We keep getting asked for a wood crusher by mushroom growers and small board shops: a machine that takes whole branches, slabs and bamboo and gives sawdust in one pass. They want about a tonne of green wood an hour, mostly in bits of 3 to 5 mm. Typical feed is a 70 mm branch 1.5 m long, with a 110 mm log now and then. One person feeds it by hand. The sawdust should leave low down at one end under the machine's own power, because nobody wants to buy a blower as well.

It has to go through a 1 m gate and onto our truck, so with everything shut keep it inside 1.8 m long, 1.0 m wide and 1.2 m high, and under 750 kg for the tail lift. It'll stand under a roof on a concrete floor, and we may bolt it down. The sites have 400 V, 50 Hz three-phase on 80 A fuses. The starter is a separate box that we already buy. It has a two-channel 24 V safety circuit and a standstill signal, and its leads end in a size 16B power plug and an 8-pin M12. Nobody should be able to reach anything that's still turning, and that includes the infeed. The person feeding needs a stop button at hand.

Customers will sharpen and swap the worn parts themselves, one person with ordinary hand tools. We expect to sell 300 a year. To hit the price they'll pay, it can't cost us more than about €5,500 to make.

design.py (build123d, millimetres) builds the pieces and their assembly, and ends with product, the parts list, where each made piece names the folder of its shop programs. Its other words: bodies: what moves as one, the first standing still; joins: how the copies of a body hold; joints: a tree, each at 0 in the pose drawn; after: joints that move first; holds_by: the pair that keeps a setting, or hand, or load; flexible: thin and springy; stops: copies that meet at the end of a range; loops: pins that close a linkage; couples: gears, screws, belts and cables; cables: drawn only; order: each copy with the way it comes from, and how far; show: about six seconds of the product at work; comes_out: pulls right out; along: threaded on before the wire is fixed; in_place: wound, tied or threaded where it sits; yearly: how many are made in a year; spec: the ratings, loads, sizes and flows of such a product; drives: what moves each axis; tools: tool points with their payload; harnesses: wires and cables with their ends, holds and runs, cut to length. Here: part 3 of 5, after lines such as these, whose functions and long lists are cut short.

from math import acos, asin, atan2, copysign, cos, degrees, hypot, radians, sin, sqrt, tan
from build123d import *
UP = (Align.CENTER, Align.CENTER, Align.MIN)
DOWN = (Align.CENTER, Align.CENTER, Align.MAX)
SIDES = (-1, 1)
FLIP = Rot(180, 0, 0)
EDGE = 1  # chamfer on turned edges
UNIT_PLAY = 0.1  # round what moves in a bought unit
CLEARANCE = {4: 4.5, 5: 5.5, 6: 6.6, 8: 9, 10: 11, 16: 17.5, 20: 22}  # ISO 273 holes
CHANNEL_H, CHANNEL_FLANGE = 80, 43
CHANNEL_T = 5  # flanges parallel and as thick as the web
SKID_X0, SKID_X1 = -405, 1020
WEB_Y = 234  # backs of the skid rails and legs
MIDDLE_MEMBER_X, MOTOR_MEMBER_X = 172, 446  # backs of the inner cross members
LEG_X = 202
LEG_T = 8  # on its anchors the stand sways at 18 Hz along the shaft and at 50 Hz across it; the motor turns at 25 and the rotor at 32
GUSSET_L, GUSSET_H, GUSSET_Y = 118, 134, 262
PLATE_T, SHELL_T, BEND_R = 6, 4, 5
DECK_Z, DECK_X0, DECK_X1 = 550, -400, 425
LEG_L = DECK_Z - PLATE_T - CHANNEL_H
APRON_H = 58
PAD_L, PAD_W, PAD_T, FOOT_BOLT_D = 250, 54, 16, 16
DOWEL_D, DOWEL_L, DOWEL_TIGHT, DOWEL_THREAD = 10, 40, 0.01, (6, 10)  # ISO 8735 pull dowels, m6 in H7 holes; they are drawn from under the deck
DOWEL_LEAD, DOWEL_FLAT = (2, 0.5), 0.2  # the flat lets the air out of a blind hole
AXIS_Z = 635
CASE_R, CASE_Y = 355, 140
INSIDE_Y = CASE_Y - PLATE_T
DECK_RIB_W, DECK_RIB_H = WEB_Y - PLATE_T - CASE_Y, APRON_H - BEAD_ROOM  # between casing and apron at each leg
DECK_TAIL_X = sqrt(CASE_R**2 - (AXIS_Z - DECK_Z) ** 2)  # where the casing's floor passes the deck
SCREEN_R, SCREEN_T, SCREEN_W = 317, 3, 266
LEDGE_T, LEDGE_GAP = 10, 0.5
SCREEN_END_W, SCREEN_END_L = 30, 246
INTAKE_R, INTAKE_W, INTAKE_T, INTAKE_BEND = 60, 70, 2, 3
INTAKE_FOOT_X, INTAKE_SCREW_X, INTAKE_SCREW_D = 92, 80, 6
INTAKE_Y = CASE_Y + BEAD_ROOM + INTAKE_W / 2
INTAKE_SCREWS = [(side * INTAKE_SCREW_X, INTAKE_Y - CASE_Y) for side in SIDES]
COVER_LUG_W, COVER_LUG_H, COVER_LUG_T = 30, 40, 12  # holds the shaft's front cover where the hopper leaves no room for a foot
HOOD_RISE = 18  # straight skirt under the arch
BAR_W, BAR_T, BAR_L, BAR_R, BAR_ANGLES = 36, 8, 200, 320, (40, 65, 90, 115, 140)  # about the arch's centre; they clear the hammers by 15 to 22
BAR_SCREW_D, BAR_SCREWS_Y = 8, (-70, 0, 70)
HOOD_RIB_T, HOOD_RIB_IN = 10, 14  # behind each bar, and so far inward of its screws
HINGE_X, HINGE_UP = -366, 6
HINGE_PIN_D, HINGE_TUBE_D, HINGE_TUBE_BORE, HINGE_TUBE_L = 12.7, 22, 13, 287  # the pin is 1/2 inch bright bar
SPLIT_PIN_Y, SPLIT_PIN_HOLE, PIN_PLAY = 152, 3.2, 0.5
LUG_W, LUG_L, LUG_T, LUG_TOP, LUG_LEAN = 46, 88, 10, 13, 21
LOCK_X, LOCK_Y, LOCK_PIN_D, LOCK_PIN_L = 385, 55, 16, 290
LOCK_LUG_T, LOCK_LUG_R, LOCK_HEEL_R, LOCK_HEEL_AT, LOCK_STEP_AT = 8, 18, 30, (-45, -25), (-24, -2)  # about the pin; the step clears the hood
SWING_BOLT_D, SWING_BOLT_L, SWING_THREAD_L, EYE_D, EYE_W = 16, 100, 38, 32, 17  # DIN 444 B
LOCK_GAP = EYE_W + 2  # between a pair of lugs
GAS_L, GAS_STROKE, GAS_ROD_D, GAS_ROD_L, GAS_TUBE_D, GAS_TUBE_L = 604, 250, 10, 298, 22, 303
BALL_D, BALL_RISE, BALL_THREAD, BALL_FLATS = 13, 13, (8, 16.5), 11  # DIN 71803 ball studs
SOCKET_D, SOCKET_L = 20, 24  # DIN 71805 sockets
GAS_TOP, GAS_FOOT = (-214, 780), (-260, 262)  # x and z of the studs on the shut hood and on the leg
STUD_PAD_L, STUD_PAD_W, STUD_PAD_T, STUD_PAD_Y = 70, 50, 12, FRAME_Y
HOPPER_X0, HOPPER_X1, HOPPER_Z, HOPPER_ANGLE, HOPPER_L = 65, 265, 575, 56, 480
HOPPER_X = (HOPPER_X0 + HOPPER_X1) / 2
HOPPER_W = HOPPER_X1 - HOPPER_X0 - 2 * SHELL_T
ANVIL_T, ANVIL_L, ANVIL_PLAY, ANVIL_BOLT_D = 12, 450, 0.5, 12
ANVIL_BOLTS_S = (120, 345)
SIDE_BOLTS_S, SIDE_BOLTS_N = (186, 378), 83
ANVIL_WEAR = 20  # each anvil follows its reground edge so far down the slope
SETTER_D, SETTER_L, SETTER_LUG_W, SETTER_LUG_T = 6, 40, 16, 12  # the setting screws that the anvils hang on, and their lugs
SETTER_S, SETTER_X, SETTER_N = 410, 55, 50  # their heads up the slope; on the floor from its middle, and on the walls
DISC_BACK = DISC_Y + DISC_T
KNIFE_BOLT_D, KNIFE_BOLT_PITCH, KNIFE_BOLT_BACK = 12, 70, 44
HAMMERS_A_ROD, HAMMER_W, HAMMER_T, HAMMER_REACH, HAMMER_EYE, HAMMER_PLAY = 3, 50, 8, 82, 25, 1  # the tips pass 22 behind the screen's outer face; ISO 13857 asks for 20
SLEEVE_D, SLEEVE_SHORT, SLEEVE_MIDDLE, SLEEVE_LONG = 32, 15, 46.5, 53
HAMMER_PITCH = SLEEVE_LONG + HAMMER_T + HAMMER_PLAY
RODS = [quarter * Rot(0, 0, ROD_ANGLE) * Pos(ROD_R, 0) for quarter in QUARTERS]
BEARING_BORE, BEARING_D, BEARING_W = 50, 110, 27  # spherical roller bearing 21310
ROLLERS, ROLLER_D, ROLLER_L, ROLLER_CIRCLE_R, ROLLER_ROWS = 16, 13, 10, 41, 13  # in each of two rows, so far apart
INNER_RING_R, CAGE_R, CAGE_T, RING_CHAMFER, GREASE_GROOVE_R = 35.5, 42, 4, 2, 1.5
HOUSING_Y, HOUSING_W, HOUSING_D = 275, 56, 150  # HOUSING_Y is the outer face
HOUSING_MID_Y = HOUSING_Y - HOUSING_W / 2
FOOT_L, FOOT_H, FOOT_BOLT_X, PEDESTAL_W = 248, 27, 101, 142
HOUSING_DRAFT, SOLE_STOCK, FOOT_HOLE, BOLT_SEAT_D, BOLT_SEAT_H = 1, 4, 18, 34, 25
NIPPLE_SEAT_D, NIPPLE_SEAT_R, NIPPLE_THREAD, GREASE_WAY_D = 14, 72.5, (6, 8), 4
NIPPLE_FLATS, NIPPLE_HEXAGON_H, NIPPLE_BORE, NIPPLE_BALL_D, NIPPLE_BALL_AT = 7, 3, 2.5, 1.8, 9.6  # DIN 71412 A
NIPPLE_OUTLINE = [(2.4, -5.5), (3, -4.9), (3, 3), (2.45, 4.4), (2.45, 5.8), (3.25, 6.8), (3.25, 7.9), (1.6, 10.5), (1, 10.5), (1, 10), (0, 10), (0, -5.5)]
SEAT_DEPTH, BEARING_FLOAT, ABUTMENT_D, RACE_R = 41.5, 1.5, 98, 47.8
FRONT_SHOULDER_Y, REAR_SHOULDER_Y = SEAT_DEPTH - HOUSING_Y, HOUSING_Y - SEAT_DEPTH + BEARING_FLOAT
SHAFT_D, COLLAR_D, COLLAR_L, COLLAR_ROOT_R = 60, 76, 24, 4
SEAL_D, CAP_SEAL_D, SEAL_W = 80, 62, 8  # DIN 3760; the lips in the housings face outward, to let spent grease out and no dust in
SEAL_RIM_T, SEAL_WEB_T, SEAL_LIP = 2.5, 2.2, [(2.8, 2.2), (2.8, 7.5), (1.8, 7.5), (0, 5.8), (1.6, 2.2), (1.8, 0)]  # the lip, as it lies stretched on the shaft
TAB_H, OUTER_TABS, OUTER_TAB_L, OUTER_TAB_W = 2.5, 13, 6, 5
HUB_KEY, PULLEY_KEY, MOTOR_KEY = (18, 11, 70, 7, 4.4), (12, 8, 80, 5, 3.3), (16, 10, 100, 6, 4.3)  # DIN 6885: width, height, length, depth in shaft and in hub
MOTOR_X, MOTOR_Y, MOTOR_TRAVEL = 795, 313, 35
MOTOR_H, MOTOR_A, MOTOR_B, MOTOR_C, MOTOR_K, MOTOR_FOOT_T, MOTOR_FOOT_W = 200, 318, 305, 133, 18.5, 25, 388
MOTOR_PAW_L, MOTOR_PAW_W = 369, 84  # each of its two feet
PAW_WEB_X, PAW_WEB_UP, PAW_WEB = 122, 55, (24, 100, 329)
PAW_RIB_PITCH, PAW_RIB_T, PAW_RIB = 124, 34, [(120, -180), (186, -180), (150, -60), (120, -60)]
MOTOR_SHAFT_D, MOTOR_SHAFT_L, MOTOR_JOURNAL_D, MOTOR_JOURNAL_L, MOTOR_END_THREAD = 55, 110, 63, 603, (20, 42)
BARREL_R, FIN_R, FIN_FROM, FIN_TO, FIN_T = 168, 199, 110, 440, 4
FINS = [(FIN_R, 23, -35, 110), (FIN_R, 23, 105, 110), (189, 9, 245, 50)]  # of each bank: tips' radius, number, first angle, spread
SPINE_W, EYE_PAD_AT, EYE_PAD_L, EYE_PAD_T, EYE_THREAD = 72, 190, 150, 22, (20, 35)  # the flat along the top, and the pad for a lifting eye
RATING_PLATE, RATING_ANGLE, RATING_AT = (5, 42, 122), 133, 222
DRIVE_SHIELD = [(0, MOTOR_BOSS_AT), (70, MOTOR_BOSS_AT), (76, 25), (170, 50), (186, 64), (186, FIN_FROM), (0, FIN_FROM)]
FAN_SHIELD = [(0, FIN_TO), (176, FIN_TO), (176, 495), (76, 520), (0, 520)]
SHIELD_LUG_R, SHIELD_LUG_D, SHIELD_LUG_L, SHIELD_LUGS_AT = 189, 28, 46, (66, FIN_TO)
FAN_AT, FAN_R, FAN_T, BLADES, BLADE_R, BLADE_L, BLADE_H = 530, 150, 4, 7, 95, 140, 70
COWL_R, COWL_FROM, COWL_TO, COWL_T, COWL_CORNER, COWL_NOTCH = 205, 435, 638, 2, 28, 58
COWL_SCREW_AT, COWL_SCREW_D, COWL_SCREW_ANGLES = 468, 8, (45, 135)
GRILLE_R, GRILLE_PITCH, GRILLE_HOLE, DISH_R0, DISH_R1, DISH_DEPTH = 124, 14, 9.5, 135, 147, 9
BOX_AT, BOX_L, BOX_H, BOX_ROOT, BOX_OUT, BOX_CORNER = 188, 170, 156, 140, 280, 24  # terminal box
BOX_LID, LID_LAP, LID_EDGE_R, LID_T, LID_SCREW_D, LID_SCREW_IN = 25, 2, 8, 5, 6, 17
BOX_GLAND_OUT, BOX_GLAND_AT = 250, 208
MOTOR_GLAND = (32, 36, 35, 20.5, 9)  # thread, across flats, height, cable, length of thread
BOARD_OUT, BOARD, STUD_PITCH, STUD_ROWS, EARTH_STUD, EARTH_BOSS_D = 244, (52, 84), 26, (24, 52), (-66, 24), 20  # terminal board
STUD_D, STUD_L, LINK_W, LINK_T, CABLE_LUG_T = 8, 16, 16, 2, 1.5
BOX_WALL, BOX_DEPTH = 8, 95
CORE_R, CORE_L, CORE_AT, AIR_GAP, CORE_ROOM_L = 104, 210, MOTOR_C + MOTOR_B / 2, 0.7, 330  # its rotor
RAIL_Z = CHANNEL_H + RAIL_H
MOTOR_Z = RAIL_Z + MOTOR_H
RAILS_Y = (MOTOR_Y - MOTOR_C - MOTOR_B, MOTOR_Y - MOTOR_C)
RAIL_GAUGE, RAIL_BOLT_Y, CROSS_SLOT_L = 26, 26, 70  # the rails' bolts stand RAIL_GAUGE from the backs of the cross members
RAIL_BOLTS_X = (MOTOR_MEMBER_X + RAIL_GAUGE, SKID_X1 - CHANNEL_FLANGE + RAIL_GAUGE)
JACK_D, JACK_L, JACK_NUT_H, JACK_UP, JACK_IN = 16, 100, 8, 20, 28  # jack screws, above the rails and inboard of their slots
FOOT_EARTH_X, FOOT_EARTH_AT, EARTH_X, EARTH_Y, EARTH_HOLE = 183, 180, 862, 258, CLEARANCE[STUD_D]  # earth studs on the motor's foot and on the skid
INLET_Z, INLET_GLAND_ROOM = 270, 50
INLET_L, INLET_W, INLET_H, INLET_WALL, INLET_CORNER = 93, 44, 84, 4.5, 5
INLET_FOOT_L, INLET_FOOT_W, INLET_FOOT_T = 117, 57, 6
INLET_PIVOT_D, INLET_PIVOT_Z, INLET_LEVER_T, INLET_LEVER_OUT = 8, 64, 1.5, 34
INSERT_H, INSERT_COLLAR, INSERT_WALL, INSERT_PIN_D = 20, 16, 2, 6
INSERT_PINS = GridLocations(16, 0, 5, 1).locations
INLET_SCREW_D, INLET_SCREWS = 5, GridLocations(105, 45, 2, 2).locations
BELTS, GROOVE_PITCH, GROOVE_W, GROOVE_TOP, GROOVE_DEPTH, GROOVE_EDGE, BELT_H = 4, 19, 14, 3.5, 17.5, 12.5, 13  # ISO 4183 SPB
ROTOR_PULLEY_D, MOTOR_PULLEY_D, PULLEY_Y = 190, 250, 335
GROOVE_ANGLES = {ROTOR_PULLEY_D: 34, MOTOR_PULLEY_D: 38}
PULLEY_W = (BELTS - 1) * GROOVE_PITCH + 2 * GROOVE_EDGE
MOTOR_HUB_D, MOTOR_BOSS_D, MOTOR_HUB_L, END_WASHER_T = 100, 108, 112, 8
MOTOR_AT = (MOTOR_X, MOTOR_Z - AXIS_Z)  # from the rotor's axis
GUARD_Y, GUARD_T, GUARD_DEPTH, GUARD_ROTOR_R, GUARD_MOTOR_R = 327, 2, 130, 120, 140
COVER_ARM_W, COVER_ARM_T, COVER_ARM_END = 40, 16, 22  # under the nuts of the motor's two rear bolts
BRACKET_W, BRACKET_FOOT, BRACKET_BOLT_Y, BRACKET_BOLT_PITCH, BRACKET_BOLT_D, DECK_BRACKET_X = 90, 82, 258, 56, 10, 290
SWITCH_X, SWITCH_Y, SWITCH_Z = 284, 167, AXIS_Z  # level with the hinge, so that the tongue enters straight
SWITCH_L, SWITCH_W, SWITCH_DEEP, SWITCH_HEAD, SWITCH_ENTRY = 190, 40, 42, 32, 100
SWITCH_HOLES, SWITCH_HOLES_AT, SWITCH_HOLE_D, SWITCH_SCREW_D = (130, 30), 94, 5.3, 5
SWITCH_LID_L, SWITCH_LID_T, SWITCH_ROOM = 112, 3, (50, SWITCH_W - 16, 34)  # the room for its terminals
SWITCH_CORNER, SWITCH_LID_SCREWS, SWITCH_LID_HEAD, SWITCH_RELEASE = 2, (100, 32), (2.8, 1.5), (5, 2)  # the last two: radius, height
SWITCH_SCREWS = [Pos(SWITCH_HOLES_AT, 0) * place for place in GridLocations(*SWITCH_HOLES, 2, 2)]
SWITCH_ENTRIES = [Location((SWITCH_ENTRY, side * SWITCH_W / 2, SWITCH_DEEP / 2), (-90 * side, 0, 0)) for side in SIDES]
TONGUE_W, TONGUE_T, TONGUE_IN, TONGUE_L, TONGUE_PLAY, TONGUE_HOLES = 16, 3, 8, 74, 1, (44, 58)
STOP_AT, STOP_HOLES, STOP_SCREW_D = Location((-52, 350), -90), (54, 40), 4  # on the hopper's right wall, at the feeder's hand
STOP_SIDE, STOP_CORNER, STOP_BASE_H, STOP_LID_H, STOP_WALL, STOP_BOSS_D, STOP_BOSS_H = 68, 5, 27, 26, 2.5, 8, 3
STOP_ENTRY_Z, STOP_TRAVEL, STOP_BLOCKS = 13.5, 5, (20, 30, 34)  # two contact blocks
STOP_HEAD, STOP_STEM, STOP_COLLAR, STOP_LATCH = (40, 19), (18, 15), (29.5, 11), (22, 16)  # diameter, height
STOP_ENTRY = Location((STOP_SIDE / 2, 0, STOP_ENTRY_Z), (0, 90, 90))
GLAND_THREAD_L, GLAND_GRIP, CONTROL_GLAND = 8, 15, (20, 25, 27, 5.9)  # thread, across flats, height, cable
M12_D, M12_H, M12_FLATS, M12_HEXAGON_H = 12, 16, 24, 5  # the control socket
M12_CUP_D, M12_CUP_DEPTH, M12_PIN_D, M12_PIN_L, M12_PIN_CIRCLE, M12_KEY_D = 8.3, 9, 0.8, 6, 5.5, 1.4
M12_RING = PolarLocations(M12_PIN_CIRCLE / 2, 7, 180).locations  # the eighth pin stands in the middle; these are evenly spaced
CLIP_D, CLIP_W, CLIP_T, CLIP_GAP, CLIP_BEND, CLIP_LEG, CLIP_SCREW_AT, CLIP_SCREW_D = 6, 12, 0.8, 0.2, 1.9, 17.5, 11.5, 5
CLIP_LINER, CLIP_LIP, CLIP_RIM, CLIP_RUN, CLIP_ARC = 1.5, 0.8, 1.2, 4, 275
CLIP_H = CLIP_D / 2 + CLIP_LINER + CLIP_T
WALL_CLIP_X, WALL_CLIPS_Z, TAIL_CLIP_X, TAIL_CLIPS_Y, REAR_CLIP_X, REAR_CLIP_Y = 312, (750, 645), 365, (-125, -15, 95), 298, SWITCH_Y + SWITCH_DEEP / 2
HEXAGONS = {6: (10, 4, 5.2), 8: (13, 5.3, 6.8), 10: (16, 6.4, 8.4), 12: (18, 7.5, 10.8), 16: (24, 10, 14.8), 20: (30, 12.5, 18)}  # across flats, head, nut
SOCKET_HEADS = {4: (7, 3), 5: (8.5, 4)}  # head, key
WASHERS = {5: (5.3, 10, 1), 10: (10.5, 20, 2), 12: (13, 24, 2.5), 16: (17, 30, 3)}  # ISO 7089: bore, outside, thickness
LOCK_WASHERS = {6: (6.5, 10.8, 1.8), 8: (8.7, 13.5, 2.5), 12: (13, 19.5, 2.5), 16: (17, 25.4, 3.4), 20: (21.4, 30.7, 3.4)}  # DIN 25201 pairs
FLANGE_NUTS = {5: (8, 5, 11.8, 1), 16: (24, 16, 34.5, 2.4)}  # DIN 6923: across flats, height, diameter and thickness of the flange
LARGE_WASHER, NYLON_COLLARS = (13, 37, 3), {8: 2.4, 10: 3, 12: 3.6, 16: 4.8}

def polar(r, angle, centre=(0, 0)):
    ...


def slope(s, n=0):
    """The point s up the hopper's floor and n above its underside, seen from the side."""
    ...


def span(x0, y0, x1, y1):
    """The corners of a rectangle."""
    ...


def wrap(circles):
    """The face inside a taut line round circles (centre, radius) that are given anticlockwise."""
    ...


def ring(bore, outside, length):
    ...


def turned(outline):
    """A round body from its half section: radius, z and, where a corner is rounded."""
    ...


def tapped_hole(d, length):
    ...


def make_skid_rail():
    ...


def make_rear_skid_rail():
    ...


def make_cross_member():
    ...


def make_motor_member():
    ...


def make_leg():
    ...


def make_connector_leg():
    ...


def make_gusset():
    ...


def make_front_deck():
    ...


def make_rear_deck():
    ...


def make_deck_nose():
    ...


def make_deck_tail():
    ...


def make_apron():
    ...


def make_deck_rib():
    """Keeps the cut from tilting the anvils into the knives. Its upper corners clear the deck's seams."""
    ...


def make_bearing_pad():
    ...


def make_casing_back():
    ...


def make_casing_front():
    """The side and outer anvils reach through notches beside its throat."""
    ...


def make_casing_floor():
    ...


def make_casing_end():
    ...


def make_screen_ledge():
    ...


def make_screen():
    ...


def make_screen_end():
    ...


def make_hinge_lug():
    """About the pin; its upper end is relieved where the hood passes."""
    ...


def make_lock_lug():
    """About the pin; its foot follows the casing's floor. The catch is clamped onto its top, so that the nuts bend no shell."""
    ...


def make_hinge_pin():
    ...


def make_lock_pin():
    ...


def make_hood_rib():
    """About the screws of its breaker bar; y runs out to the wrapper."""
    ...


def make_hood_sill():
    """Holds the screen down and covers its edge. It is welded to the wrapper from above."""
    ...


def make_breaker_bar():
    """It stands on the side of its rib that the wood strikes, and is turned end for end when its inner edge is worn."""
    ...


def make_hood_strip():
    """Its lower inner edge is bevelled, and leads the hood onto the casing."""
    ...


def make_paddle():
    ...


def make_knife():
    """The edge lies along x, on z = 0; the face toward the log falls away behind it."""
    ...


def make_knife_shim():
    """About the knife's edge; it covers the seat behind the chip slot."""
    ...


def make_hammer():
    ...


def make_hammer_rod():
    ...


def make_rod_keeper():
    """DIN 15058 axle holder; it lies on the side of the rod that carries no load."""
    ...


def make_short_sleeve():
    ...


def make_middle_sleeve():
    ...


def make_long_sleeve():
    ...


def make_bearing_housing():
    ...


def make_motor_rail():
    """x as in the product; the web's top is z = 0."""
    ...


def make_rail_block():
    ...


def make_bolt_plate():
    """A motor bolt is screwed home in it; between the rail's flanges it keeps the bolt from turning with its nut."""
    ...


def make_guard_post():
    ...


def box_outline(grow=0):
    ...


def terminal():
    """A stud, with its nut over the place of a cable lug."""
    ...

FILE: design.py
def make_motor_housing():
    with BuildPart() as housing:
        with BuildSketch(Plane.XY.offset(FIN_FROM)):
            for tips, count, first, spread in FINS:
                with PolarLocations(BARREL_R, count, first, spread, endpoint=True):
                    Rectangle(2 * (tips - BARREL_R), FIN_T)
            Circle(BARREL_R)
            Polygon(*span(-SPINE_W / 2, 0, SPINE_W / 2, FIN_R), align=None)
        extrude(amount=FIN_TO - FIN_FROM)
        with BuildSketch(Plane.XZ):
            Polygon(*DRIVE_SHIELD, align=None)
            Polygon(*FAN_SHIELD, align=None)
        revolve(axis=Axis.Z)
        with Locations(*[(0, 0, z) for z in SHIELD_LUGS_AT]):
            with PolarLocations(SHIELD_LUG_R, 4, 45):
                Cylinder(SHIELD_LUG_D / 2, SHIELD_LUG_L, align=UP)
        with Locations((0, FIN_R, EYE_PAD_AT)):
            Box(SPINE_W, EYE_PAD_T, EYE_PAD_L)
            Cylinder(EYE_THREAD[0] / 2, 2 * EYE_THREAD[1], rotation=(90, 0, 0), mode=Mode.SUBTRACT)
        with Locations(Rot(0, 0, RATING_ANGLE) * Pos(FIN_R - 1, 0, RATING_AT)):
            Box(*RATING_PLATE)
        for side in SIDES:
            with Locations((side * (MOTOR_FOOT_W - MOTOR_PAW_W) / 2, MOTOR_FOOT_T / 2 - MOTOR_H, CORE_AT)):
                Box(MOTOR_PAW_W, MOTOR_FOOT_T, MOTOR_PAW_L)
            with Locations((side * PAW_WEB_X, PAW_WEB_UP - MOTOR_H, CORE_AT)):
                Box(*PAW_WEB)
            with BuildSketch(*[Plane.XY.offset(CORE_AT + way * PAW_RIB_PITCH / 2) for way in SIDES]):
                Polygon(*[(side * x, y) for x, y in PAW_RIB][::side], align=None)
            extrude(amount=PAW_RIB_T / 2, both=True)
            with Locations(*[Location((side * MOTOR_A / 2, -MOTOR_H, z), (90, 0, 0)) for z in (MOTOR_C, MOTOR_C + MOTOR_B)]):
                Hole(MOTOR_K / 2, MOTOR_FOOT_T)
        with Locations(Location((FOOT_EARTH_X, MOTOR_FOOT_T - MOTOR_H, FOOT_EARTH_AT), (-90, 0, 0))):
            add(terminal())
        with BuildSketch(Plane.YZ.offset(-BOX_OUT)):  # terminal box
            add(box_outline())
        extrude(amount=BOX_OUT - BOX_ROOT)
        with BuildSketch(Plane.YZ.offset(-BOX_OUT)):
            add(box_outline(-BOX_WALL))
        extrude(amount=BOX_DEPTH, mode=Mode.SUBTRACT)
        with Locations(Plane.YZ * Pos(0, BOX_GLAND_AT, -BOARD_OUT)):
            with Locations((sum(STUD_ROWS) / 2, 0, LINK_T)):
                Box(*BOARD, BOARD_OUT + BOX_DEPTH - BOX_OUT, align=UP)
                with GridLocations(0, STUD_PITCH, 1, 3):
                    Box(STUD_ROWS[1] - STUD_ROWS[0] + LINK_W, LINK_W, LINK_T, align=DOWN)  # delta links
            with Locations(EARTH_STUD[::-1]):
                Cylinder(EARTH_BOSS_D / 2, BOARD_OUT + BOX_DEPTH - BOX_OUT, align=UP)
            with Locations(EARTH_STUD[::-1], *[(row, k * STUD_PITCH) for row in STUD_ROWS for k in (-1, 0, 1)]):
                add(terminal(), rotation=(180, 0, 0))
        with Locations(Location((-BOX_GLAND_OUT, -BOX_H / 2, BOX_GLAND_AT), (90, 0, 0))):
            Hole(MOTOR_GLAND[0] / 2, BOX_WALL + 1)
        with Locations((0, 0, CORE_AT)):
            Cylinder(CORE_R + AIR_GAP, CORE_ROOM_L, mode=Mode.SUBTRACT)
        Hole(MOTOR_JOURNAL_D / 2)
    return housing.part


def make_terminal_lid():
    with BuildPart() as lid:
        with BuildSketch(Plane.YZ.offset(-BOX_OUT)):
            add(box_outline(LID_LAP))
        extrude(amount=-BOX_LID)
        fillet(lid.edges().group_by(Axis.X)[0], LID_EDGE_R)
        with BuildSketch(Plane.YZ.offset(-BOX_OUT)):
            add(box_outline(-BOX_WALL))
        extrude(amount=LID_T - BOX_LID, mode=Mode.SUBTRACT)
        with BuildSketch(Plane.YZ.offset(-BOX_OUT - BOX_LID)):  # its screws
            with Locations((0, BOX_AT)):
                with GridLocations(BOX_H - 2 * LID_SCREW_IN, BOX_L - 2 * LID_SCREW_IN, 2, 2):
                    RegularPolygon(HEXAGONS[LID_SCREW_D][0] / 2, 6, major_radius=False)
        extrude(amount=-HEXAGONS[LID_SCREW_D][1])
    return lid.part


def make_motor_cowl():
    reach = range(-(GRILLE_R // GRILLE_PITCH), GRILLE_R // GRILLE_PITCH + 1)
    with BuildPart() as cowl:
        for inset, mode in ((0, Mode.ADD), (COWL_T, Mode.SUBTRACT)):
            end = COWL_TO - inset
            with BuildSketch(Plane.XZ) as half:
                Polygon((0, COWL_FROM), (COWL_R - inset, COWL_FROM), (COWL_R - inset, end), (DISH_R1, end), (DISH_R0, end - DISH_DEPTH), (0, end - DISH_DEPTH), align=None)
                fillet(half.vertices().sort_by_distance((COWL_R, end, 0))[0], COWL_CORNER - inset)
            revolve(axis=Axis.Z, mode=mode)
        with Locations((0, -COWL_R, COWL_FROM)):
            Box(2 * COWL_R, 2 * COWL_NOTCH, 2 * COWL_NOTCH, mode=Mode.SUBTRACT)  # clears the feet
        with BuildSketch(*[Plane.YZ.rotated((0, 0, angle)).offset(COWL_R - COWL_T / 2) for angle in COWL_SCREW_ANGLES]):  # its screws
            with Locations((0, COWL_SCREW_AT)):
                RegularPolygon(HEXAGONS[COWL_SCREW_D][0] / 2, 6, major_radius=False)
        extrude(amount=HEXAGONS[COWL_SCREW_D][1] + COWL_T / 2)
        with Locations(*[(i * GRILLE_PITCH, j * GRILLE_PITCH, COWL_TO - DISH_DEPTH) for i in reach for j in reach if hypot(i, j) * GRILLE_PITCH < GRILLE_R]):
            Box(GRILLE_HOLE, GRILLE_HOLE, 3 * COWL_T, mode=Mode.SUBTRACT)
    return cowl.part


def make_motor_shaft():
    width, _, length, depth, _ = MOTOR_KEY
    with BuildPart() as shaft:
        Cylinder(MOTOR_SHAFT_D / 2, MOTOR_SHAFT_L, align=DOWN)
        chamfer(shaft.edges().group_by(Axis.Z)[0], 2 * EDGE)
        Cylinder(MOTOR_JOURNAL_D / 2 - UNIT_PLAY, MOTOR_JOURNAL_L, align=UP)
        with Locations((0, 0, CORE_AT)):
            Cylinder(CORE_R, CORE_L)
        with BuildSketch(Plane.YZ.offset(MOTOR_SHAFT_D / 2 - depth)):
            with Locations((0, -MOTOR_SHAFT_L / 2)):
                SlotOverall(length, width, rotation=90)
        extrude(amount=depth, mode=Mode.SUBTRACT)
        with Locations((0, 0, -MOTOR_SHAFT_L)):
            Hole(MOTOR_END_THREAD[0] / 2, MOTOR_END_THREAD[1])
        with Locations((0, 0, FAN_AT)):
            Cylinder(FAN_R, FAN_T, align=UP)
            with PolarLocations(BLADE_R, BLADES):
                Box(BLADE_L, FAN_T, BLADE_H, align=UP)
    return shaft.part


# ---- Other bought parts


def make_belt():
    """About the rotor's axis as seen from the front."""
    flank = tan(radians(GROOVE_ANGLES[MOTOR_PULLEY_D] / 2))
    top = GROOVE_W / 2 + GROOVE_TOP * flank
    root = top - BELT_H * flank
    path = wrap([((0, 0), ROTOR_PULLEY_D / 2), (MOTOR_AT, MOTOR_PULLEY_D / 2)]).wire()
    with BuildPart() as belt:
        with BuildSketch(Plane(origin=(-ROTOR_PULLEY_D / 2, 0, 0), x_dir=(-1, 0, 0), z_dir=(0, 1, 0))):
            Polygon((GROOVE_TOP, -top), (GROOVE_TOP, top), (GROOVE_TOP - BELT_H, root), (GROOVE_TOP - BELT_H, -root), align=None)
        sweep(path=path)
    return belt.part


def make_bearing_outer():
    with BuildPart() as outer:
        Cylinder(BEARING_D / 2, BEARING_W)
        chamfer(outer.edges().filter_by(GeomType.CIRCLE), RING_CHAMFER)
        Sphere(RACE_R + UNIT_PLAY, mode=Mode.SUBTRACT)
        Torus(BEARING_D / 2, GREASE_GROOVE_R, mode=Mode.SUBTRACT)
    return outer.part


def make_bearing_inner():
    with BuildPart() as inner:
        with Locations(*[(0, 0, side * ROLLER_ROWS / 2) for side in SIDES]):
            with PolarLocations(ROLLER_CIRCLE_R, ROLLERS):
                Cylinder(ROLLER_D / 2, ROLLER_L)
        Cylinder(CAGE_R, CAGE_T)
        Sphere(RACE_R, mode=Mode.INTERSECT)
        Cylinder(INNER_RING_R, BEARING_W)
        Hole(BEARING_BORE / 2)
        chamfer(inner.edges(Select.LAST).filter_by(GeomType.CIRCLE), RING_CHAMFER)
    return inner.part


def make_shaft_seal(d, outside):
    """The air side lies on z = 0."""
    rim = outside / 2
    return turned([(rim, 0), (rim, SEAL_W), (rim - SEAL_RIM_T, SEAL_W), (rim - SEAL_RIM_T, SEAL_WEB_T), *[(d / 2 + off, z) for off, z in SEAL_LIP]])


def make_shaft_nut(d, outside, width, slot_w, slot_depth):
    with BuildPart() as nut:
        add(ring(d, outside, width))
        with PolarLocations(outside / 2, 4):
            Box(2 * slot_depth, slot_w, width, align=UP, mode=Mode.SUBTRACT)
    return nut.part


def make_tab_washer(d, outside, thickness, tab_w):
    with BuildPart() as washer:
        with BuildSketch():
            Circle(outside / 2 - OUTER_TAB_L)
            with PolarLocations(outside / 2 - OUTER_TAB_L, OUTER_TABS):
                Rectangle(2 * OUTER_TAB_L, OUTER_TAB_W)
            Circle(d / 2 + UNIT_PLAY, mode=Mode.SUBTRACT)
            with Locations((d / 2, 0)):
                Rectangle(2 * TAB_H, tab_w)
        extrude(amount=thickness)
    return washer.part


def make_key(width, height, length, *_):
    with BuildPart() as key:
        with BuildSketch():
            SlotOverall(length, width)
        extrude(amount=height)
    return key.part


def make_dowel():
    """Its threaded end lies on z = 0."""
    with BuildPart() as dowel:
        Cylinder((DOWEL_D + DOWEL_TIGHT) / 2, DOWEL_L, align=UP)
        chamfer(dowel.edges().filter_by(GeomType.CIRCLE), *DOWEL_LEAD)
        with Locations((0, DOWEL_D / 2)):
            Box(DOWEL_D, 2 * DOWEL_FLAT, DOWEL_L, align=UP, mode=Mode.SUBTRACT)
        with Locations(FLIP):
            tapped_hole(*DOWEL_THREAD)
    return dowel.part


def make_bolt(d, length):
    with BuildPart() as bolt:
        with BuildSketch():
            RegularPolygon(HEXAGONS[d][0] / 2, 6, major_radius=False)
        extrude(amount=HEXAGONS[d][1])
        Cylinder(d / 2, length, align=DOWN)
    return bolt.part


def make_stud(d, length):
    with BuildPart() as stud:
        Cylinder(d / 2, length, align=DOWN)
    return stud.part


def make_sunk_bolt(d, length):
    with BuildPart() as bolt:
        Cone(d / 2, 1.12 * d, 0.62 * d, align=DOWN)
        Cylinder(d / 2, length, align=DOWN)
        with BuildSketch():
            RegularPolygon(d / 3, 6, major_radius=False)
        extrude(amount=-0.36 * d, mode=Mode.SUBTRACT)
    return bolt.part


def make_cap_screw(d, length):
    with BuildPart() as screw:
        Cylinder(SOCKET_HEADS[d][0] / 2, d, align=UP)
        Cylinder(d / 2, length, align=DOWN)
        with BuildSketch(Plane.XY.offset(d)):
            RegularPolygon(SOCKET_HEADS[d][1] / 2, 6, major_radius=False)
        extrude(amount=-d / 2, mode=Mode.SUBTRACT)
    return screw.part


def make_nut(d, nylon=False):
    with BuildPart() as nut:
        with BuildSketch():
            RegularPolygon(HEXAGONS[d][0] / 2, 6, major_radius=False)
        extrude(amount=HEXAGONS[d][2])
        if nylon:
            Cylinder(HEXAGONS[d][0] / 2 - 1, HEXAGONS[d][2] + NYLON_COLLARS[d], align=UP)
        Hole(d / 2)
    return nut.part


def make_flange_nut(d):
    flats, height, flange_d, flange_t = FLANGE_NUTS[d]
    with BuildPart() as nut:
        with BuildSketch():
            RegularPolygon(flats / 2, 6, major_radius=False)
        extrude(amount=height)
        Cylinder(flange_d / 2, flange_t, align=UP)
        Hole(d / 2)
    return nut.part


def make_thin_nut(d, height):
    with BuildPart() as nut:
        with BuildSketch():
            RegularPolygon(HEXAGONS[d][0] / 2, 6, major_radius=False)
        extrude(amount=height)
        Hole(d / 2)
    return nut.part


def make_swing_bolt():
    with BuildPart() as bolt:
        Cylinder(SWING_BOLT_D / 2, SWING_BOLT_L, align=UP)
        chamfer(bolt.edges().group_by(Axis.Z)[-1], EDGE)
        with Locations(Rot(90, 0, 0)):
            Cylinder(EYE_D / 2, EYE_W)
            Hole(LOCK_PIN_D / 2 + UNIT_PLAY, EYE_W)
    return bolt.part


def make_split_pin():
    """ISO 1234 3.2 x 20, opened. The eye's foot lies on z = 0, and the legs run down through the hinge pin."""
    wire, gap, eye, bend = 2.8, 0.03, 1.4, 2.8
    with BuildPart() as pin:
        for side, tail in zip(SIDES, (6.5, 10)):
            knee = (side * gap, -HINGE_PIN_D - bend * tan(radians(30)))
            with BuildLine(Plane.XZ) as leg:
                FilletPolyline((side * gap, eye), knee, polar(tail, side * 60 - 90, knee), radius=bend)
            with BuildSketch(Plane.XY.offset(eye)):
                Circle(wire / 2)
                with Locations((side * (gap - wire), 0)):
                    Rectangle(2 * wire, 2 * wire, mode=Mode.SUBTRACT)
            sweep(path=leg.line)
        with Locations(Location((0, 0, eye + wire * 0.75), (90, 0, 0))):
            Cylinder(wire, wire - 0.4)
            Hole(eye, wire)
    return pin.part


def make_grease_nipple():
    with BuildPart() as nipple:
        add(turned(NIPPLE_OUTLINE))
        with BuildSketch():
            RegularPolygon(NIPPLE_FLATS / 2, 6, major_radius=False, rotation=30)
        extrude(amount=NIPPLE_HEXAGON_H)
        with Locations((0, 0, NIPPLE_HEXAGON_H)):
            Cylinder(NIPPLE_BORE / 2, NIPPLE_HEXAGON_H + NIPPLE_THREAD[1], align=DOWN, mode=Mode.SUBTRACT)
        with Locations((0, 0, NIPPLE_BALL_AT)):
            Sphere(NIPPLE_BALL_D / 2)
    return nipple.part


def make_gland(thread, flats, height, cable, stem=GLAND_THREAD_L):
    # Body, seal and dome nut are one, as tightened on the cable
    with BuildPart() as gland:
        Cylinder(0.47 * flats, height, align=UP)
        fillet(gland.edges().group_by(Axis.Z)[-1], 0.15 * flats)
        for start, length in ((0, 0.2), (0.28, 0.36)):  # the hexagons of body and dome nut
            with BuildSketch(Plane.XY.offset(start * height)):
                RegularPolygon(flats / 2, 6, major_radius=False)
            extrude(amount=length * height)
        Cylinder(thread / 2, stem, align=DOWN)
        Hole(cable / 2)
    return gland.part

def make_connector_housing():
    """The cable enters through the foot; the lever locks the hood of the starter's cable."""
    with BuildPart() as housing:
        for length, width, height in ((INLET_FOOT_L, INLET_FOOT_W, INLET_FOOT_T), (INLET_L, INLET_W, INLET_H)):
            with BuildSketch():
                RectangleRounded(length, width, INLET_CORNER)
            extrude(amount=height)
        with BuildSketch(Plane.XY.offset(INLET_PIVOT_Z)):  # lever
            RectangleRounded(INLET_L + 2 * INLET_LEVER_T, 2 * INLET_LEVER_OUT, INLET_CORNER)
            offset(amount=-INLET_LEVER_T, mode=Mode.SUBTRACT)
            Polygon(*span(-INLET_L, -INLET_L, INLET_L, -INLET_PIVOT_D), align=None, mode=Mode.SUBTRACT)
        extrude(amount=INLET_PIVOT_D, both=True)
        with Locations(Location((0, 0, INLET_PIVOT_Z), (0, 90, 0))):
            Cylinder(INLET_PIVOT_D / 2, INLET_L + 6 * INLET_LEVER_T)
        with Locations((0, 0, GLAND_THREAD_L)):
            Box(INLET_L - 2 * INLET_WALL, INLET_W - 2 * INLET_WALL, INLET_H, align=UP, mode=Mode.SUBTRACT)
            Hole(MOTOR_GLAND[0] / 2, GLAND_THREAD_L)
        with Locations(*[screw * Pos(0, 0, INLET_FOOT_T) for screw in INLET_SCREWS]):
            Hole(CLEARANCE[INLET_SCREW_D] / 2, INLET_FOOT_T)
    return housing.part


def make_connector_insert():
    """The housing's rim lies on z = 0."""
    length, width = INLET_L - 2 * INLET_WALL, INLET_W - 2 * INLET_WALL
    with BuildPart() as insert:
        with Locations((0, 0, -INSERT_H)):
            Box(length, width, INSERT_H + INSERT_COLLAR, align=UP)
        Box(length - 2 * INSERT_WALL, width - 2 * INSERT_WALL, INSERT_COLLAR, align=UP, mode=Mode.SUBTRACT)
        with Locations(*INSERT_PINS):
            Cylinder(INSERT_PIN_D / 2, INSERT_COLLAR - INSERT_WALL, align=UP)
        chamfer(insert.edges().filter_by(GeomType.CIRCLE).group_by(Axis.Z)[-1], EDGE)
    return insert.part


def make_clip_band():
    """The cable lies along y; the legs point to +x."""
    loop, upper = CLIP_H - CLIP_T / 2, 1.5 * CLIP_T + CLIP_GAP
    fall = degrees(asin((CLIP_H - upper - CLIP_BEND) / (loop + CLIP_BEND)))
    knee = polar(loop + CLIP_BEND, -fall, (0, CLIP_H))
    with BuildPart() as band:
        with BuildLine(Plane.XZ) as path:
            Line((CLIP_LEG, CLIP_T / 2), (0, CLIP_T / 2))
            CenterArc((0, CLIP_H), loop, -90, -270 - fall)
            CenterArc(knee, CLIP_BEND, 180 - fall, 90 + fall)
            Line((knee[0], upper), (CLIP_LEG, upper))
        with BuildSketch(Plane.YZ.offset(CLIP_LEG)):
            Rectangle(CLIP_W, CLIP_T, align=UP[1:])
        sweep(path=path.line)
        with Locations((CLIP_SCREW_AT, 0)):
            Hole(WASHERS[CLIP_SCREW_D][0] / 2)
        fillet(band.edges().filter_by(Axis.Z).group_by(Axis.X)[-1], 0.4 * CLIP_W)
    return band.part


def make_clip_liner():
    """A channel whose lips grip the band's edges."""
    with BuildPart() as liner:
        with BuildSketch(Plane.YZ) as section:
            Polygon(*span(-CLIP_W / 2 - CLIP_RIM, -CLIP_LIP, CLIP_W / 2 + CLIP_RIM, CLIP_T + CLIP_LINER), align=None)
            with Locations((0, CLIP_T / 2)):
                Rectangle(CLIP_W + CLIP_GAP / 2, CLIP_T + CLIP_GAP / 2, mode=Mode.SUBTRACT)
            Rectangle(CLIP_W - 3 * CLIP_RIM, 2 * CLIP_LIP, mode=Mode.SUBTRACT)
        extrude(amount=CLIP_RUN)
        revolve(section.sketch, axis=Axis((0, 0, CLIP_H), (0, 1, 0)), revolution_arc=CLIP_ARC)
        split(bisect_by=Plane.XY)
    return liner.part


def make_control_socket():
    """IEC 61076-2-101 M12, coding A, on an M20 x 1.5 stem."""
    with BuildPart() as socket:
        with BuildSketch():
            RegularPolygon(M12_FLATS / 2, 6, major_radius=False)
        extrude(amount=M12_HEXAGON_H)
        Cylinder(M12_D / 2, M12_H, align=UP)
        Cylinder(CONTROL_GLAND[0] / 2, GLAND_THREAD_L, align=DOWN)
        with Locations((0, 0, M12_H - M12_CUP_DEPTH)):
            Cylinder(M12_CUP_D / 2, M12_CUP_DEPTH, align=UP, mode=Mode.SUBTRACT)
            with Locations((0, 0), *M12_RING):
                Cylinder(M12_PIN_D / 2, M12_PIN_L, align=UP)
            with Locations((M12_CUP_D / 2, 0)):
                Cylinder(M12_KEY_D / 2, M12_CUP_DEPTH - EDGE, align=UP)
    return socket.part


def make_ball_stud():
    with BuildPart() as stud:
        with BuildSketch():
            RegularPolygon(BALL_FLATS / 2, 6, major_radius=False)
        extrude(amount=0.35 * BALL_RISE)
        Cylinder(0.27 * BALL_D, BALL_RISE, align=UP)
        Cylinder(BALL_THREAD[0] / 2, BALL_THREAD[1], align=DOWN)
        with Locations((0, 0, BALL_RISE)):
            Sphere(BALL_D / 2)
    return stud.part


def ball_socket():
    """The stud's seat lies on z = 0; the shank runs along x."""
    with BuildPart() as socket:
        with BuildSketch(Plane.XY.offset(BALL_RISE - 0.3 * BALL_D)):
            Circle(SOCKET_D / 2)
        extrude(amount=BALL_D)
        fillet(socket.edges().group_by(Axis.Z)[-1], 0.15 * BALL_D)
        with Locations(Location((SOCKET_L, 0, BALL_RISE), (0, 90, 0))):
            Cylinder(BALL_D / 2, SOCKET_L - 0.4 * SOCKET_D, align=DOWN)
        with Locations((0, 0, BALL_RISE)):
            Sphere(BALL_D / 2 + UNIT_PLAY, mode=Mode.SUBTRACT)
    return socket.part


def make_gas_spring_tube():
    mouth = Location((SOCKET_L + GAS_TUBE_L, 0, BALL_RISE), (0, 90, 0))
    with BuildPart() as tube:
        with Locations(mouth):
            Cylinder(GAS_TUBE_D / 2, GAS_TUBE_L, align=DOWN)
        fillet(tube.edges().group_by(Axis.X)[0], 0.2 * GAS_TUBE_D)
        fillet(tube.edges().group_by(Axis.X)[-1], 0.1 * GAS_TUBE_D)
        with Locations(mouth):
            Hole(GAS_ROD_D / 2 + UNIT_PLAY, GAS_TUBE_L - 6)
            with Locations((0, 0, -0.6 * GAS_TUBE_D)):
                Torus(GAS_TUBE_D / 2 + 0.6, 1.2, mode=Mode.SUBTRACT)  # holds the rod's guide
        add(ball_socket())
    return tube.part


def make_gas_spring_rod():
    """Right out, from the tube's stud."""
    with BuildPart() as rod:
        with Locations(Location((GAS_L - SOCKET_L, 0, BALL_RISE), (0, 90, 0))):
            Cylinder(GAS_ROD_D / 2, GAS_ROD_L, align=DOWN)
        with Locations(Location((GAS_L, 0, 0), (0, 0, 180))):
            add(ball_socket())
    return rod.part


def make_switch_body():
    """Its back lies on z = 0; the tongue enters at x = 0 from +y."""
    with BuildPart() as body:
        with BuildSketch():
            with Locations(((SWITCH_L - SWITCH_HEAD) / 2, 0)):
                RectangleRounded(SWITCH_L, SWITCH_W, SWITCH_CORNER)
            with Locations(*[(SWITCH_HEAD / 2, side * SWITCH_W / 2) for side in SIDES]):
                Rectangle(EDGE, 2 * EDGE, mode=Mode.SUBTRACT)  # the head's joint
        extrude(amount=SWITCH_DEEP)
        with Locations(Location((0, -TONGUE_IN - 3 * TONGUE_PLAY, SWITCH_DEEP / 2), (-90, 0, 0))):
            Box(TONGUE_T + 2 * TONGUE_PLAY, TONGUE_W + 2 * TONGUE_PLAY, SWITCH_W, align=UP, mode=Mode.SUBTRACT)
        with Locations(*SWITCH_SCREWS):
            Hole(SWITCH_HOLE_D / 2)
        with Locations((SWITCH_HOLES_AT, 0, SWITCH_DEEP)):
            Box(SWITCH_LID_L + 4 * UNIT_PLAY, SWITCH_W, SWITCH_LID_T, align=DOWN, mode=Mode.SUBTRACT)
        with Locations((SWITCH_ENTRY, 0, SWITCH_DEEP - SWITCH_LID_T)):
            Box(*SWITCH_ROOM, align=DOWN, mode=Mode.SUBTRACT)
        with Locations(*SWITCH_ENTRIES):
            Hole(CONTROL_GLAND[0] / 2, GLAND_THREAD_L)
    return body.part


def make_switch_lid():
    with BuildPart() as lid:
        Box(SWITCH_LID_L, SWITCH_W, SWITCH_LID_T, align=DOWN)
        with GridLocations(*SWITCH_LID_SCREWS, 2, 2):
            Cylinder(*SWITCH_LID_HEAD, align=UP)
        with Locations((-SWITCH_LID_L / 3, 0)):
            Cylinder(*SWITCH_RELEASE, align=UP)  # release by key, when the supply is locked off
    return lid.part


def make_switch_tongue():
    """About the switch's slot; y is up."""
    with BuildPart() as tongue:
        with BuildSketch() as outline:
            Polygon(*span(-TONGUE_W / 2, -TONGUE_IN, TONGUE_W / 2, TONGUE_L - TONGUE_IN), align=None)
            chamfer(outline.vertices().group_by(Axis.Y)[0], 2 * EDGE)
            Rectangle(TONGUE_W / 2, TONGUE_IN, mode=Mode.SUBTRACT)  # for the locking cam
        extrude(amount=TONGUE_T / 2, both=True)
        with Locations(*[(0, up) for up in TONGUE_HOLES]):
            Hole(SWITCH_HOLE_D / 2)
    return tongue.part


def make_stop_base():
    with BuildPart() as base:
        with BuildSketch():
            RectangleRounded(STOP_SIDE, STOP_SIDE, STOP_CORNER)
        extrude(amount=STOP_BASE_H)
        offset(amount=-STOP_WALL, openings=base.faces().sort_by(Axis.Z)[-1])
        with Locations(((STOP_SIDE - GLAND_THREAD_L) / 2, 0)):
            Box(GLAND_THREAD_L, CONTROL_GLAND[0] + 2 * STOP_WALL, STOP_BASE_H, align=UP)
        with Locations(STOP_ENTRY):
            Hole(CONTROL_GLAND[0] / 2, GLAND_THREAD_L)
        with GridLocations(*STOP_HOLES, 2, 2):
            Cylinder(STOP_BOSS_D / 2, STOP_BOSS_H, align=UP)
            Hole(CLEARANCE[STOP_SCREW_D] / 2)
        Box(*STOP_BLOCKS, align=UP)
    return base.part


def make_stop_lid():
    with BuildPart() as lid:
        with BuildSketch():
            RectangleRounded(STOP_SIDE, STOP_SIDE, STOP_CORNER)
        extrude(amount=STOP_LID_H)
        offset(amount=-STOP_WALL, openings=lid.faces().sort_by(Axis.Z)[0])
        with Locations((0, 0, STOP_LID_H)):
            add(ring(STOP_STEM[0] + 2 * UNIT_PLAY, *STOP_COLLAR))
            Cylinder(STOP_LATCH[0] / 2, STOP_LATCH[1], align=DOWN)
    return lid.part


def make_stop_head():
    with BuildPart() as head:
        with Locations((0, 0, STOP_STEM[1])):
            Cylinder(STOP_HEAD[0] / 2, STOP_HEAD[1], align=UP)
        fillet(head.edges().group_by(Axis.Z)[-1], STOP_HEAD[1] / 2)
        Cylinder(STOP_STEM[0] / 2, STOP_STEM[1], align=UP)
    return head.part


# ---- Places


def upright(y, x=0, z=AXIS_Z):
    """A sketch as seen from the front; its z points to the viewer."""
    return Location((x, y, z), (90, 0, 0))


def axial(y, x=0, z=AXIS_Z):
    """z points to the rear."""
    return Location((x, y, z), (-90, 0, 0))


def sideways(x, y=-CASE_Y, z=HOPPER_Z):
    return Pos(x, y, z) * Plane.YZ.location


def flipped(x, y, z):
    return Location((x, y, z), (180, 0, 0))


def radial(r):
    """Standing out from a round of radius r about z."""
    return Plane.YZ.offset(r).location


def on_slope(x, s=0, n=0):
    return Pos(x, -CASE_Y, HOPPER_Z) * Rot(0, 0, 180) * Rot(HOPPER_ANGLE, 0, 0) * Pos(0, s, n)


def on_side_bolt(s, x):
    return sideways(x) * Pos(*slope(s, SIDE_BOLTS_N))


ROTOR, MOTOR = axial(0), upright(MOTOR_Y, MOTOR_X, MOTOR_Z)
HALF_TURNS = (Rot(0, 0, 0), Rot(0, 0, 180))
HOUSINGS = [turn * upright(-HOUSING_Y) for turn in HALF_TURNS]
BEARINGS = [axial(FRONT_SHOULDER_Y - BEARING_W / 2), axial(REAR_SHOULDER_Y + BEARING_W / 2)]
DECK_UNDER, HINGE_Z, FOOT_TOP = DECK_Z - PLATE_T, AXIS_Z + HINGE_UP, DECK_Z + PAD_T + BOLT_SEAT_H
FOOT_BOLTS = [(way * FOOT_BOLT_X, side * HOUSING_MID_Y) for side in SIDES for way in SIDES]
MOTOR_BOLTS = [(MOTOR_X + way * MOTOR_A / 2, y, RAIL_Z + MOTOR_FOOT_T + arm) for way in SIDES for y, arm in zip(RAILS_Y, (0, COVER_ARM_T))]  # under their washers
BRACKET_BOLTS = [(x + way * BRACKET_BOLT_PITCH / 2, top, under) for x, top, under in ((DECK_BRACKET_X, DECK_Z, DECK_UNDER), (MOTOR_X, CHANNEL_H, CHANNEL_H - CHANNEL_T)) for way in SIDES]
STACKS = [rod * Pos(0, 0, DISC_BACK + (SLEEVE_SHORT, SLEEVE_MIDDLE)[k % 2]) for k, rod in enumerate(RODS)]  # neighbouring rods are staggered, opposite ones alike
STACK_L = HAMMERS_A_ROD * HAMMER_PITCH - SLEEVE_LONG
HAMMERS = [ROTOR * stack * Pos(0, 0, HAMMER_PLAY / 2 + k * HAMMER_PITCH) for stack in STACKS for k in range(HAMMERS_A_ROD)]
GUARD_FACE_Y = GUARD_Y + GUARD_DEPTH + GUARD_T
# Under the washers of the intake guard and, the last two, of the shaft's front cover
INTAKE_SEATS = [
    *[Pos(x, INTAKE_Y, DECK_Z + INTAKE_T) for x, _ in INTAKE_SCREWS],
    Pos(-INTAKE_SCREW_X, -INTAKE_Y, DECK_Z + INTAKE_T),
    sideways(INTAKE_R + INTAKE_T, -INTAKE_Y, DECK_Z + COVER_LUG_H / 2),
]
INLET = axial(WEB_Y + LEG_T, LEG_X, INLET_Z) * Rot(0, 0, 90)
LEGS = [turn * Location((way * LEG_X - CHANNEL_H / 2, WEB_Y, CHANNEL_H + LEG_L / 2), (0, 90, 0)) for turn in HALF_TURNS for way in SIDES]
ARCH = upright(0, 0, AXIS_Z + HOOD_RISE)
BARS = [ARCH * Rot(0, 0, angle) * Pos(BAR_R, HOOD_RIB_T / 2) * Plane.ZX.location for angle in BAR_ANGLES]
BAR_SCREWS = [place * Pos(y, 0) for place in BARS for y in BAR_SCREWS_Y]
# Under the heads of the setting screws, two on the hopper's floor and one on each wall; z points up the slope.
SETTERS = [
    on_slope(HOPPER_X + side * x, SETTER_S - HEXAGONS[SETTER_D][1], n) * Rot(-90, 0, turn)
    for x, n, turn in ((SETTER_X, SHELL_T + ANVIL_T / 2, 0), ((HOPPER_W - ANVIL_T) / 2, SETTER_N, 90)) for side in SIDES
]
SETTER_SEAT = ANVIL_WEAR + HEXAGONS[SETTER_D][2]  # from there to the lug
EARTH_LUG_Z = CHANNEL_H + HEXAGONS[STUD_D][2]
STOP = sideways(HOPPER_X1 + PLATE_T) * STOP_AT
STOP_TOP = STOP * Pos(0, 0, STOP_BASE_H + STOP_LID_H)
CLIPS = [*[upright(-CASE_Y, WALL_CLIP_X, z) for z in WALL_CLIPS_Z], *[Pos(TAIL_CLIP_X, y, DECK_Z) for y in TAIL_CLIPS_Y], Location((REAR_CLIP_X, REAR_CLIP_Y, DECK_Z), (0, 0, 90))]
SWITCH = upright(SWITCH_Y, SWITCH_X, SWITCH_Z) * Rot(0, 180, 0)
TONGUE = sideways(SWITCH_X, SWITCH_Y + SWITCH_DEEP / 2, SWITCH_Z)
BALLS = [Vector(x, STUD_PAD_Y + STUD_PAD_T + BALL_RISE, z) for x, z in (GAS_TOP, GAS_FOOT)]
GAS_WAY = (BALLS[1] - BALLS[0]).normalized()
GAS_SPRING = Plane(BALLS[0], GAS_WAY, (0, 1, 0)).offset(-BALL_RISE).location
# The belts twist the motor, so the jack screws bear on diagonal feet; z points from the foot to the screw's head.
JACKS = [Pos(MOTOR_X, y + way * JACK_IN, RAIL_Z + JACK_UP) * turn * radial(MOTOR_FOOT_W / 2) for y, way, turn in zip(RAILS_Y, SIDES[::-1], HALF_TURNS)]

if __name__ == "__main__":
    cross_member, leg, gusset, apron, pad = make_cross_member(), make_leg(), make_gusset(), make_apron(), make_bearing_pad()
    deck_rib, ledge, screen_end, hinge_lug, lock_lug = make_deck_rib(), make_screen_ledge(), make_screen_end(), make_hinge_lug(), make_lock_lug()
    sill, hood_rib, breaker_bar, strip = make_hood_sill(), make_hood_rib(), make_breaker_bar(), make_hood_strip()
    paddle, knife, hammer, hammer_rod, keeper = make_paddle(), make_knife(), make_hammer(), make_hammer_rod(), make_rod_keeper()
    short_sleeve, middle_sleeve, long_sleeve = make_short_sleeve(), make_middle_sleeve(), make_long_sleeve()
    housing, outer, inner, shaft_seal = make_bearing_housing(), make_bearing_outer(), make_bearing_inner(), make_shaft_seal(SHAFT_D, SEAL_D)
    motor_rail, rail_block, belt, guard_post = make_motor_rail(), make_rail_block(), make_belt(), make_guard_post()
    knife_bolt, anvil_bolt, shim = make_sunk_bolt(KNIFE_BOLT_D, 45), make_sunk_bolt(ANVIL_BOLT_D, 40), make_knife_shim()
    bar_screw, dowel, bolt_plate = make_sunk_bolt(BAR_SCREW_D, 30), make_dowel(), make_bolt_plate()
    lock_nut = {d: make_nut(d, nylon=True) for d in NYLON_COLLARS}
    washer = {d: ring(*sizes) for d, sizes in WASHERS.items()}
    thick = {d: sizes[2] for d, sizes in WASHERS.items()}
    wedge = {d: ring(*sizes) for d, sizes in LOCK_WASHERS.items()}
    on_wedge = {d: Pos(0, 0, sizes[2]) for d, sizes in LOCK_WASHERS.items()}
    anvil_bolts = [*[on_slope(HOPPER_X, s) for s in ANVIL_BOLTS_S], *[on_side_bolt(s, x) * turn for x, turn in ((HOPPER_X0, Pos()), (HOPPER_X1, FLIP)) for s in SIDE_BOLTS_S]]
    rail_studs, rail_bolts = [[Pos(x, y + RAIL_BOLT_Y) for y in RAILS_Y] for x in RAIL_BOLTS_X]
    under_flange = flipped(0, 0, CHANNEL_H - CHANNEL_T)
    rotor_end, motor_end = axial(PULLEY_Y + PULLEY_W + END_WASHER_T), axial(MOTOR_Y + MOTOR_HUB_L + END_WASHER_T, MOTOR_X, MOTOR_Z)
    clip_screws = [place * Pos(CLIP_SCREW_AT, 0, 2 * CLIP_T + CLIP_GAP) for place in CLIPS]
    assembly = Compound(children=[
        Location(((SKID_X0 + SKID_X1) / 2, -WEB_Y, 0), (0, 0, 180)) * make_skid_rail(),  # Skid rail-1
        Pos((SKID_X0 + SKID_X1) / 2, WEB_Y) * make_rear_skid_rail(),  # Rear skid rail-1
        Location((SKID_X0 + CHANNEL_FLANGE, 0, 0), (0, 0, 90)) * cross_member,  # Cross member-1
        Location((MIDDLE_MEMBER_X, 0, 0), (0, 0, -90)) * cross_member,  # Cross member-2
        *[Location((x, 0, 0), (0, 0, -90)) * make_motor_member() for x in (MOTOR_MEMBER_X, SKID_X1 - CHANNEL_FLANGE)],  # Motor member
        *[place * leg for place in (LEGS[0], *LEGS[2:])],  # Leg
        LEGS[1] * make_connector_leg(),  # Connector leg-1
        *[turn * upright(GUSSET_Y + way * PLATE_T / 2, way * (LEG_X + CHANNEL_H / 2), CHANNEL_H) * Rot(0, 90 - way * 90, 0) * gusset for turn in HALF_TURNS for way in SIDES],  # Gusset
        *[upright(side * (WEB_Y - PLATE_T / 2) + PLATE_T / 2, (DECK_X0 + DECK_X1) / 2, DECK_UNDER - APRON_H / 2) * apron for side in SIDES],  # Apron
        Pos(0, -CASE_Y, DECK_UNDER) * make_front_deck(),  # Front deck-1
        Pos(0, CASE_Y, DECK_UNDER) * make_rear_deck(),  # Rear deck-1
        Pos((DECK_X0 - CASE_R) / 2, 0, DECK_UNDER) * make_deck_nose(),  # Deck nose-1
        Pos((DECK_TAIL_X + DECK_X1) / 2, 0, DECK_UNDER) * make_deck_tail(),  # Deck tail-1
        *[sideways(way * LEG_X - PLATE_T / 2, side * (CASE_Y + DECK_RIB_W / 2), DECK_UNDER - DECK_RIB_H / 2) * deck_rib for side in SIDES for way in SIDES],  # Deck rib
        *[turn * Pos(0, HOUSING_MID_Y, DECK_Z) * pad for turn in HALF_TURNS[::-1]],  # Bearing pad
        upright(-INSIDE_Y) * make_casing_front(),  # Casing front-1
        upright(CASE_Y) * make_casing_back(),  # Casing back-1
        upright(0) * make_casing_floor(),  # Casing floor-1
        upright(0) * make_casing_end(),  # Casing end-1
        *[axial(y) * ledge for y in (-INSIDE_Y, INSIDE_Y - LEDGE_T)],  # Screen ledge
        axial(0) * make_screen(),  # Screen-1
        *[Pos(way * (SCREEN_R + SCREEN_T + SCREEN_END_W / 2), 0, AXIS_Z - PLATE_T) * screen_end for way in SIDES],  # Screen end
        *[upright(side * (CASE_Y + LUG_T), HINGE_X, HINGE_Z) * Rot(0, 0, LUG_LEAN) * Rot(0, 90 - side * 90, 0) * hinge_lug for side in SIDES],  # Hinge lug
        *[upright(side * LOCK_Y + way * (LOCK_GAP + LOCK_LUG_T) / 2 + LOCK_LUG_T / 2, LOCK_X) * lock_lug for side in SIDES for way in SIDES],  # Lock lug
        axial(0, HINGE_X, HINGE_Z) * make_hinge_pin(),  # Hinge pin-1
        *[Pos(HINGE_X, side * SPLIT_PIN_Y, HINGE_Z + HINGE_PIN_D / 2) * make_split_pin() for side in SIDES],  # Split pin
        axial(0, LOCK_X) * make_lock_pin(),  # Lock pin-1
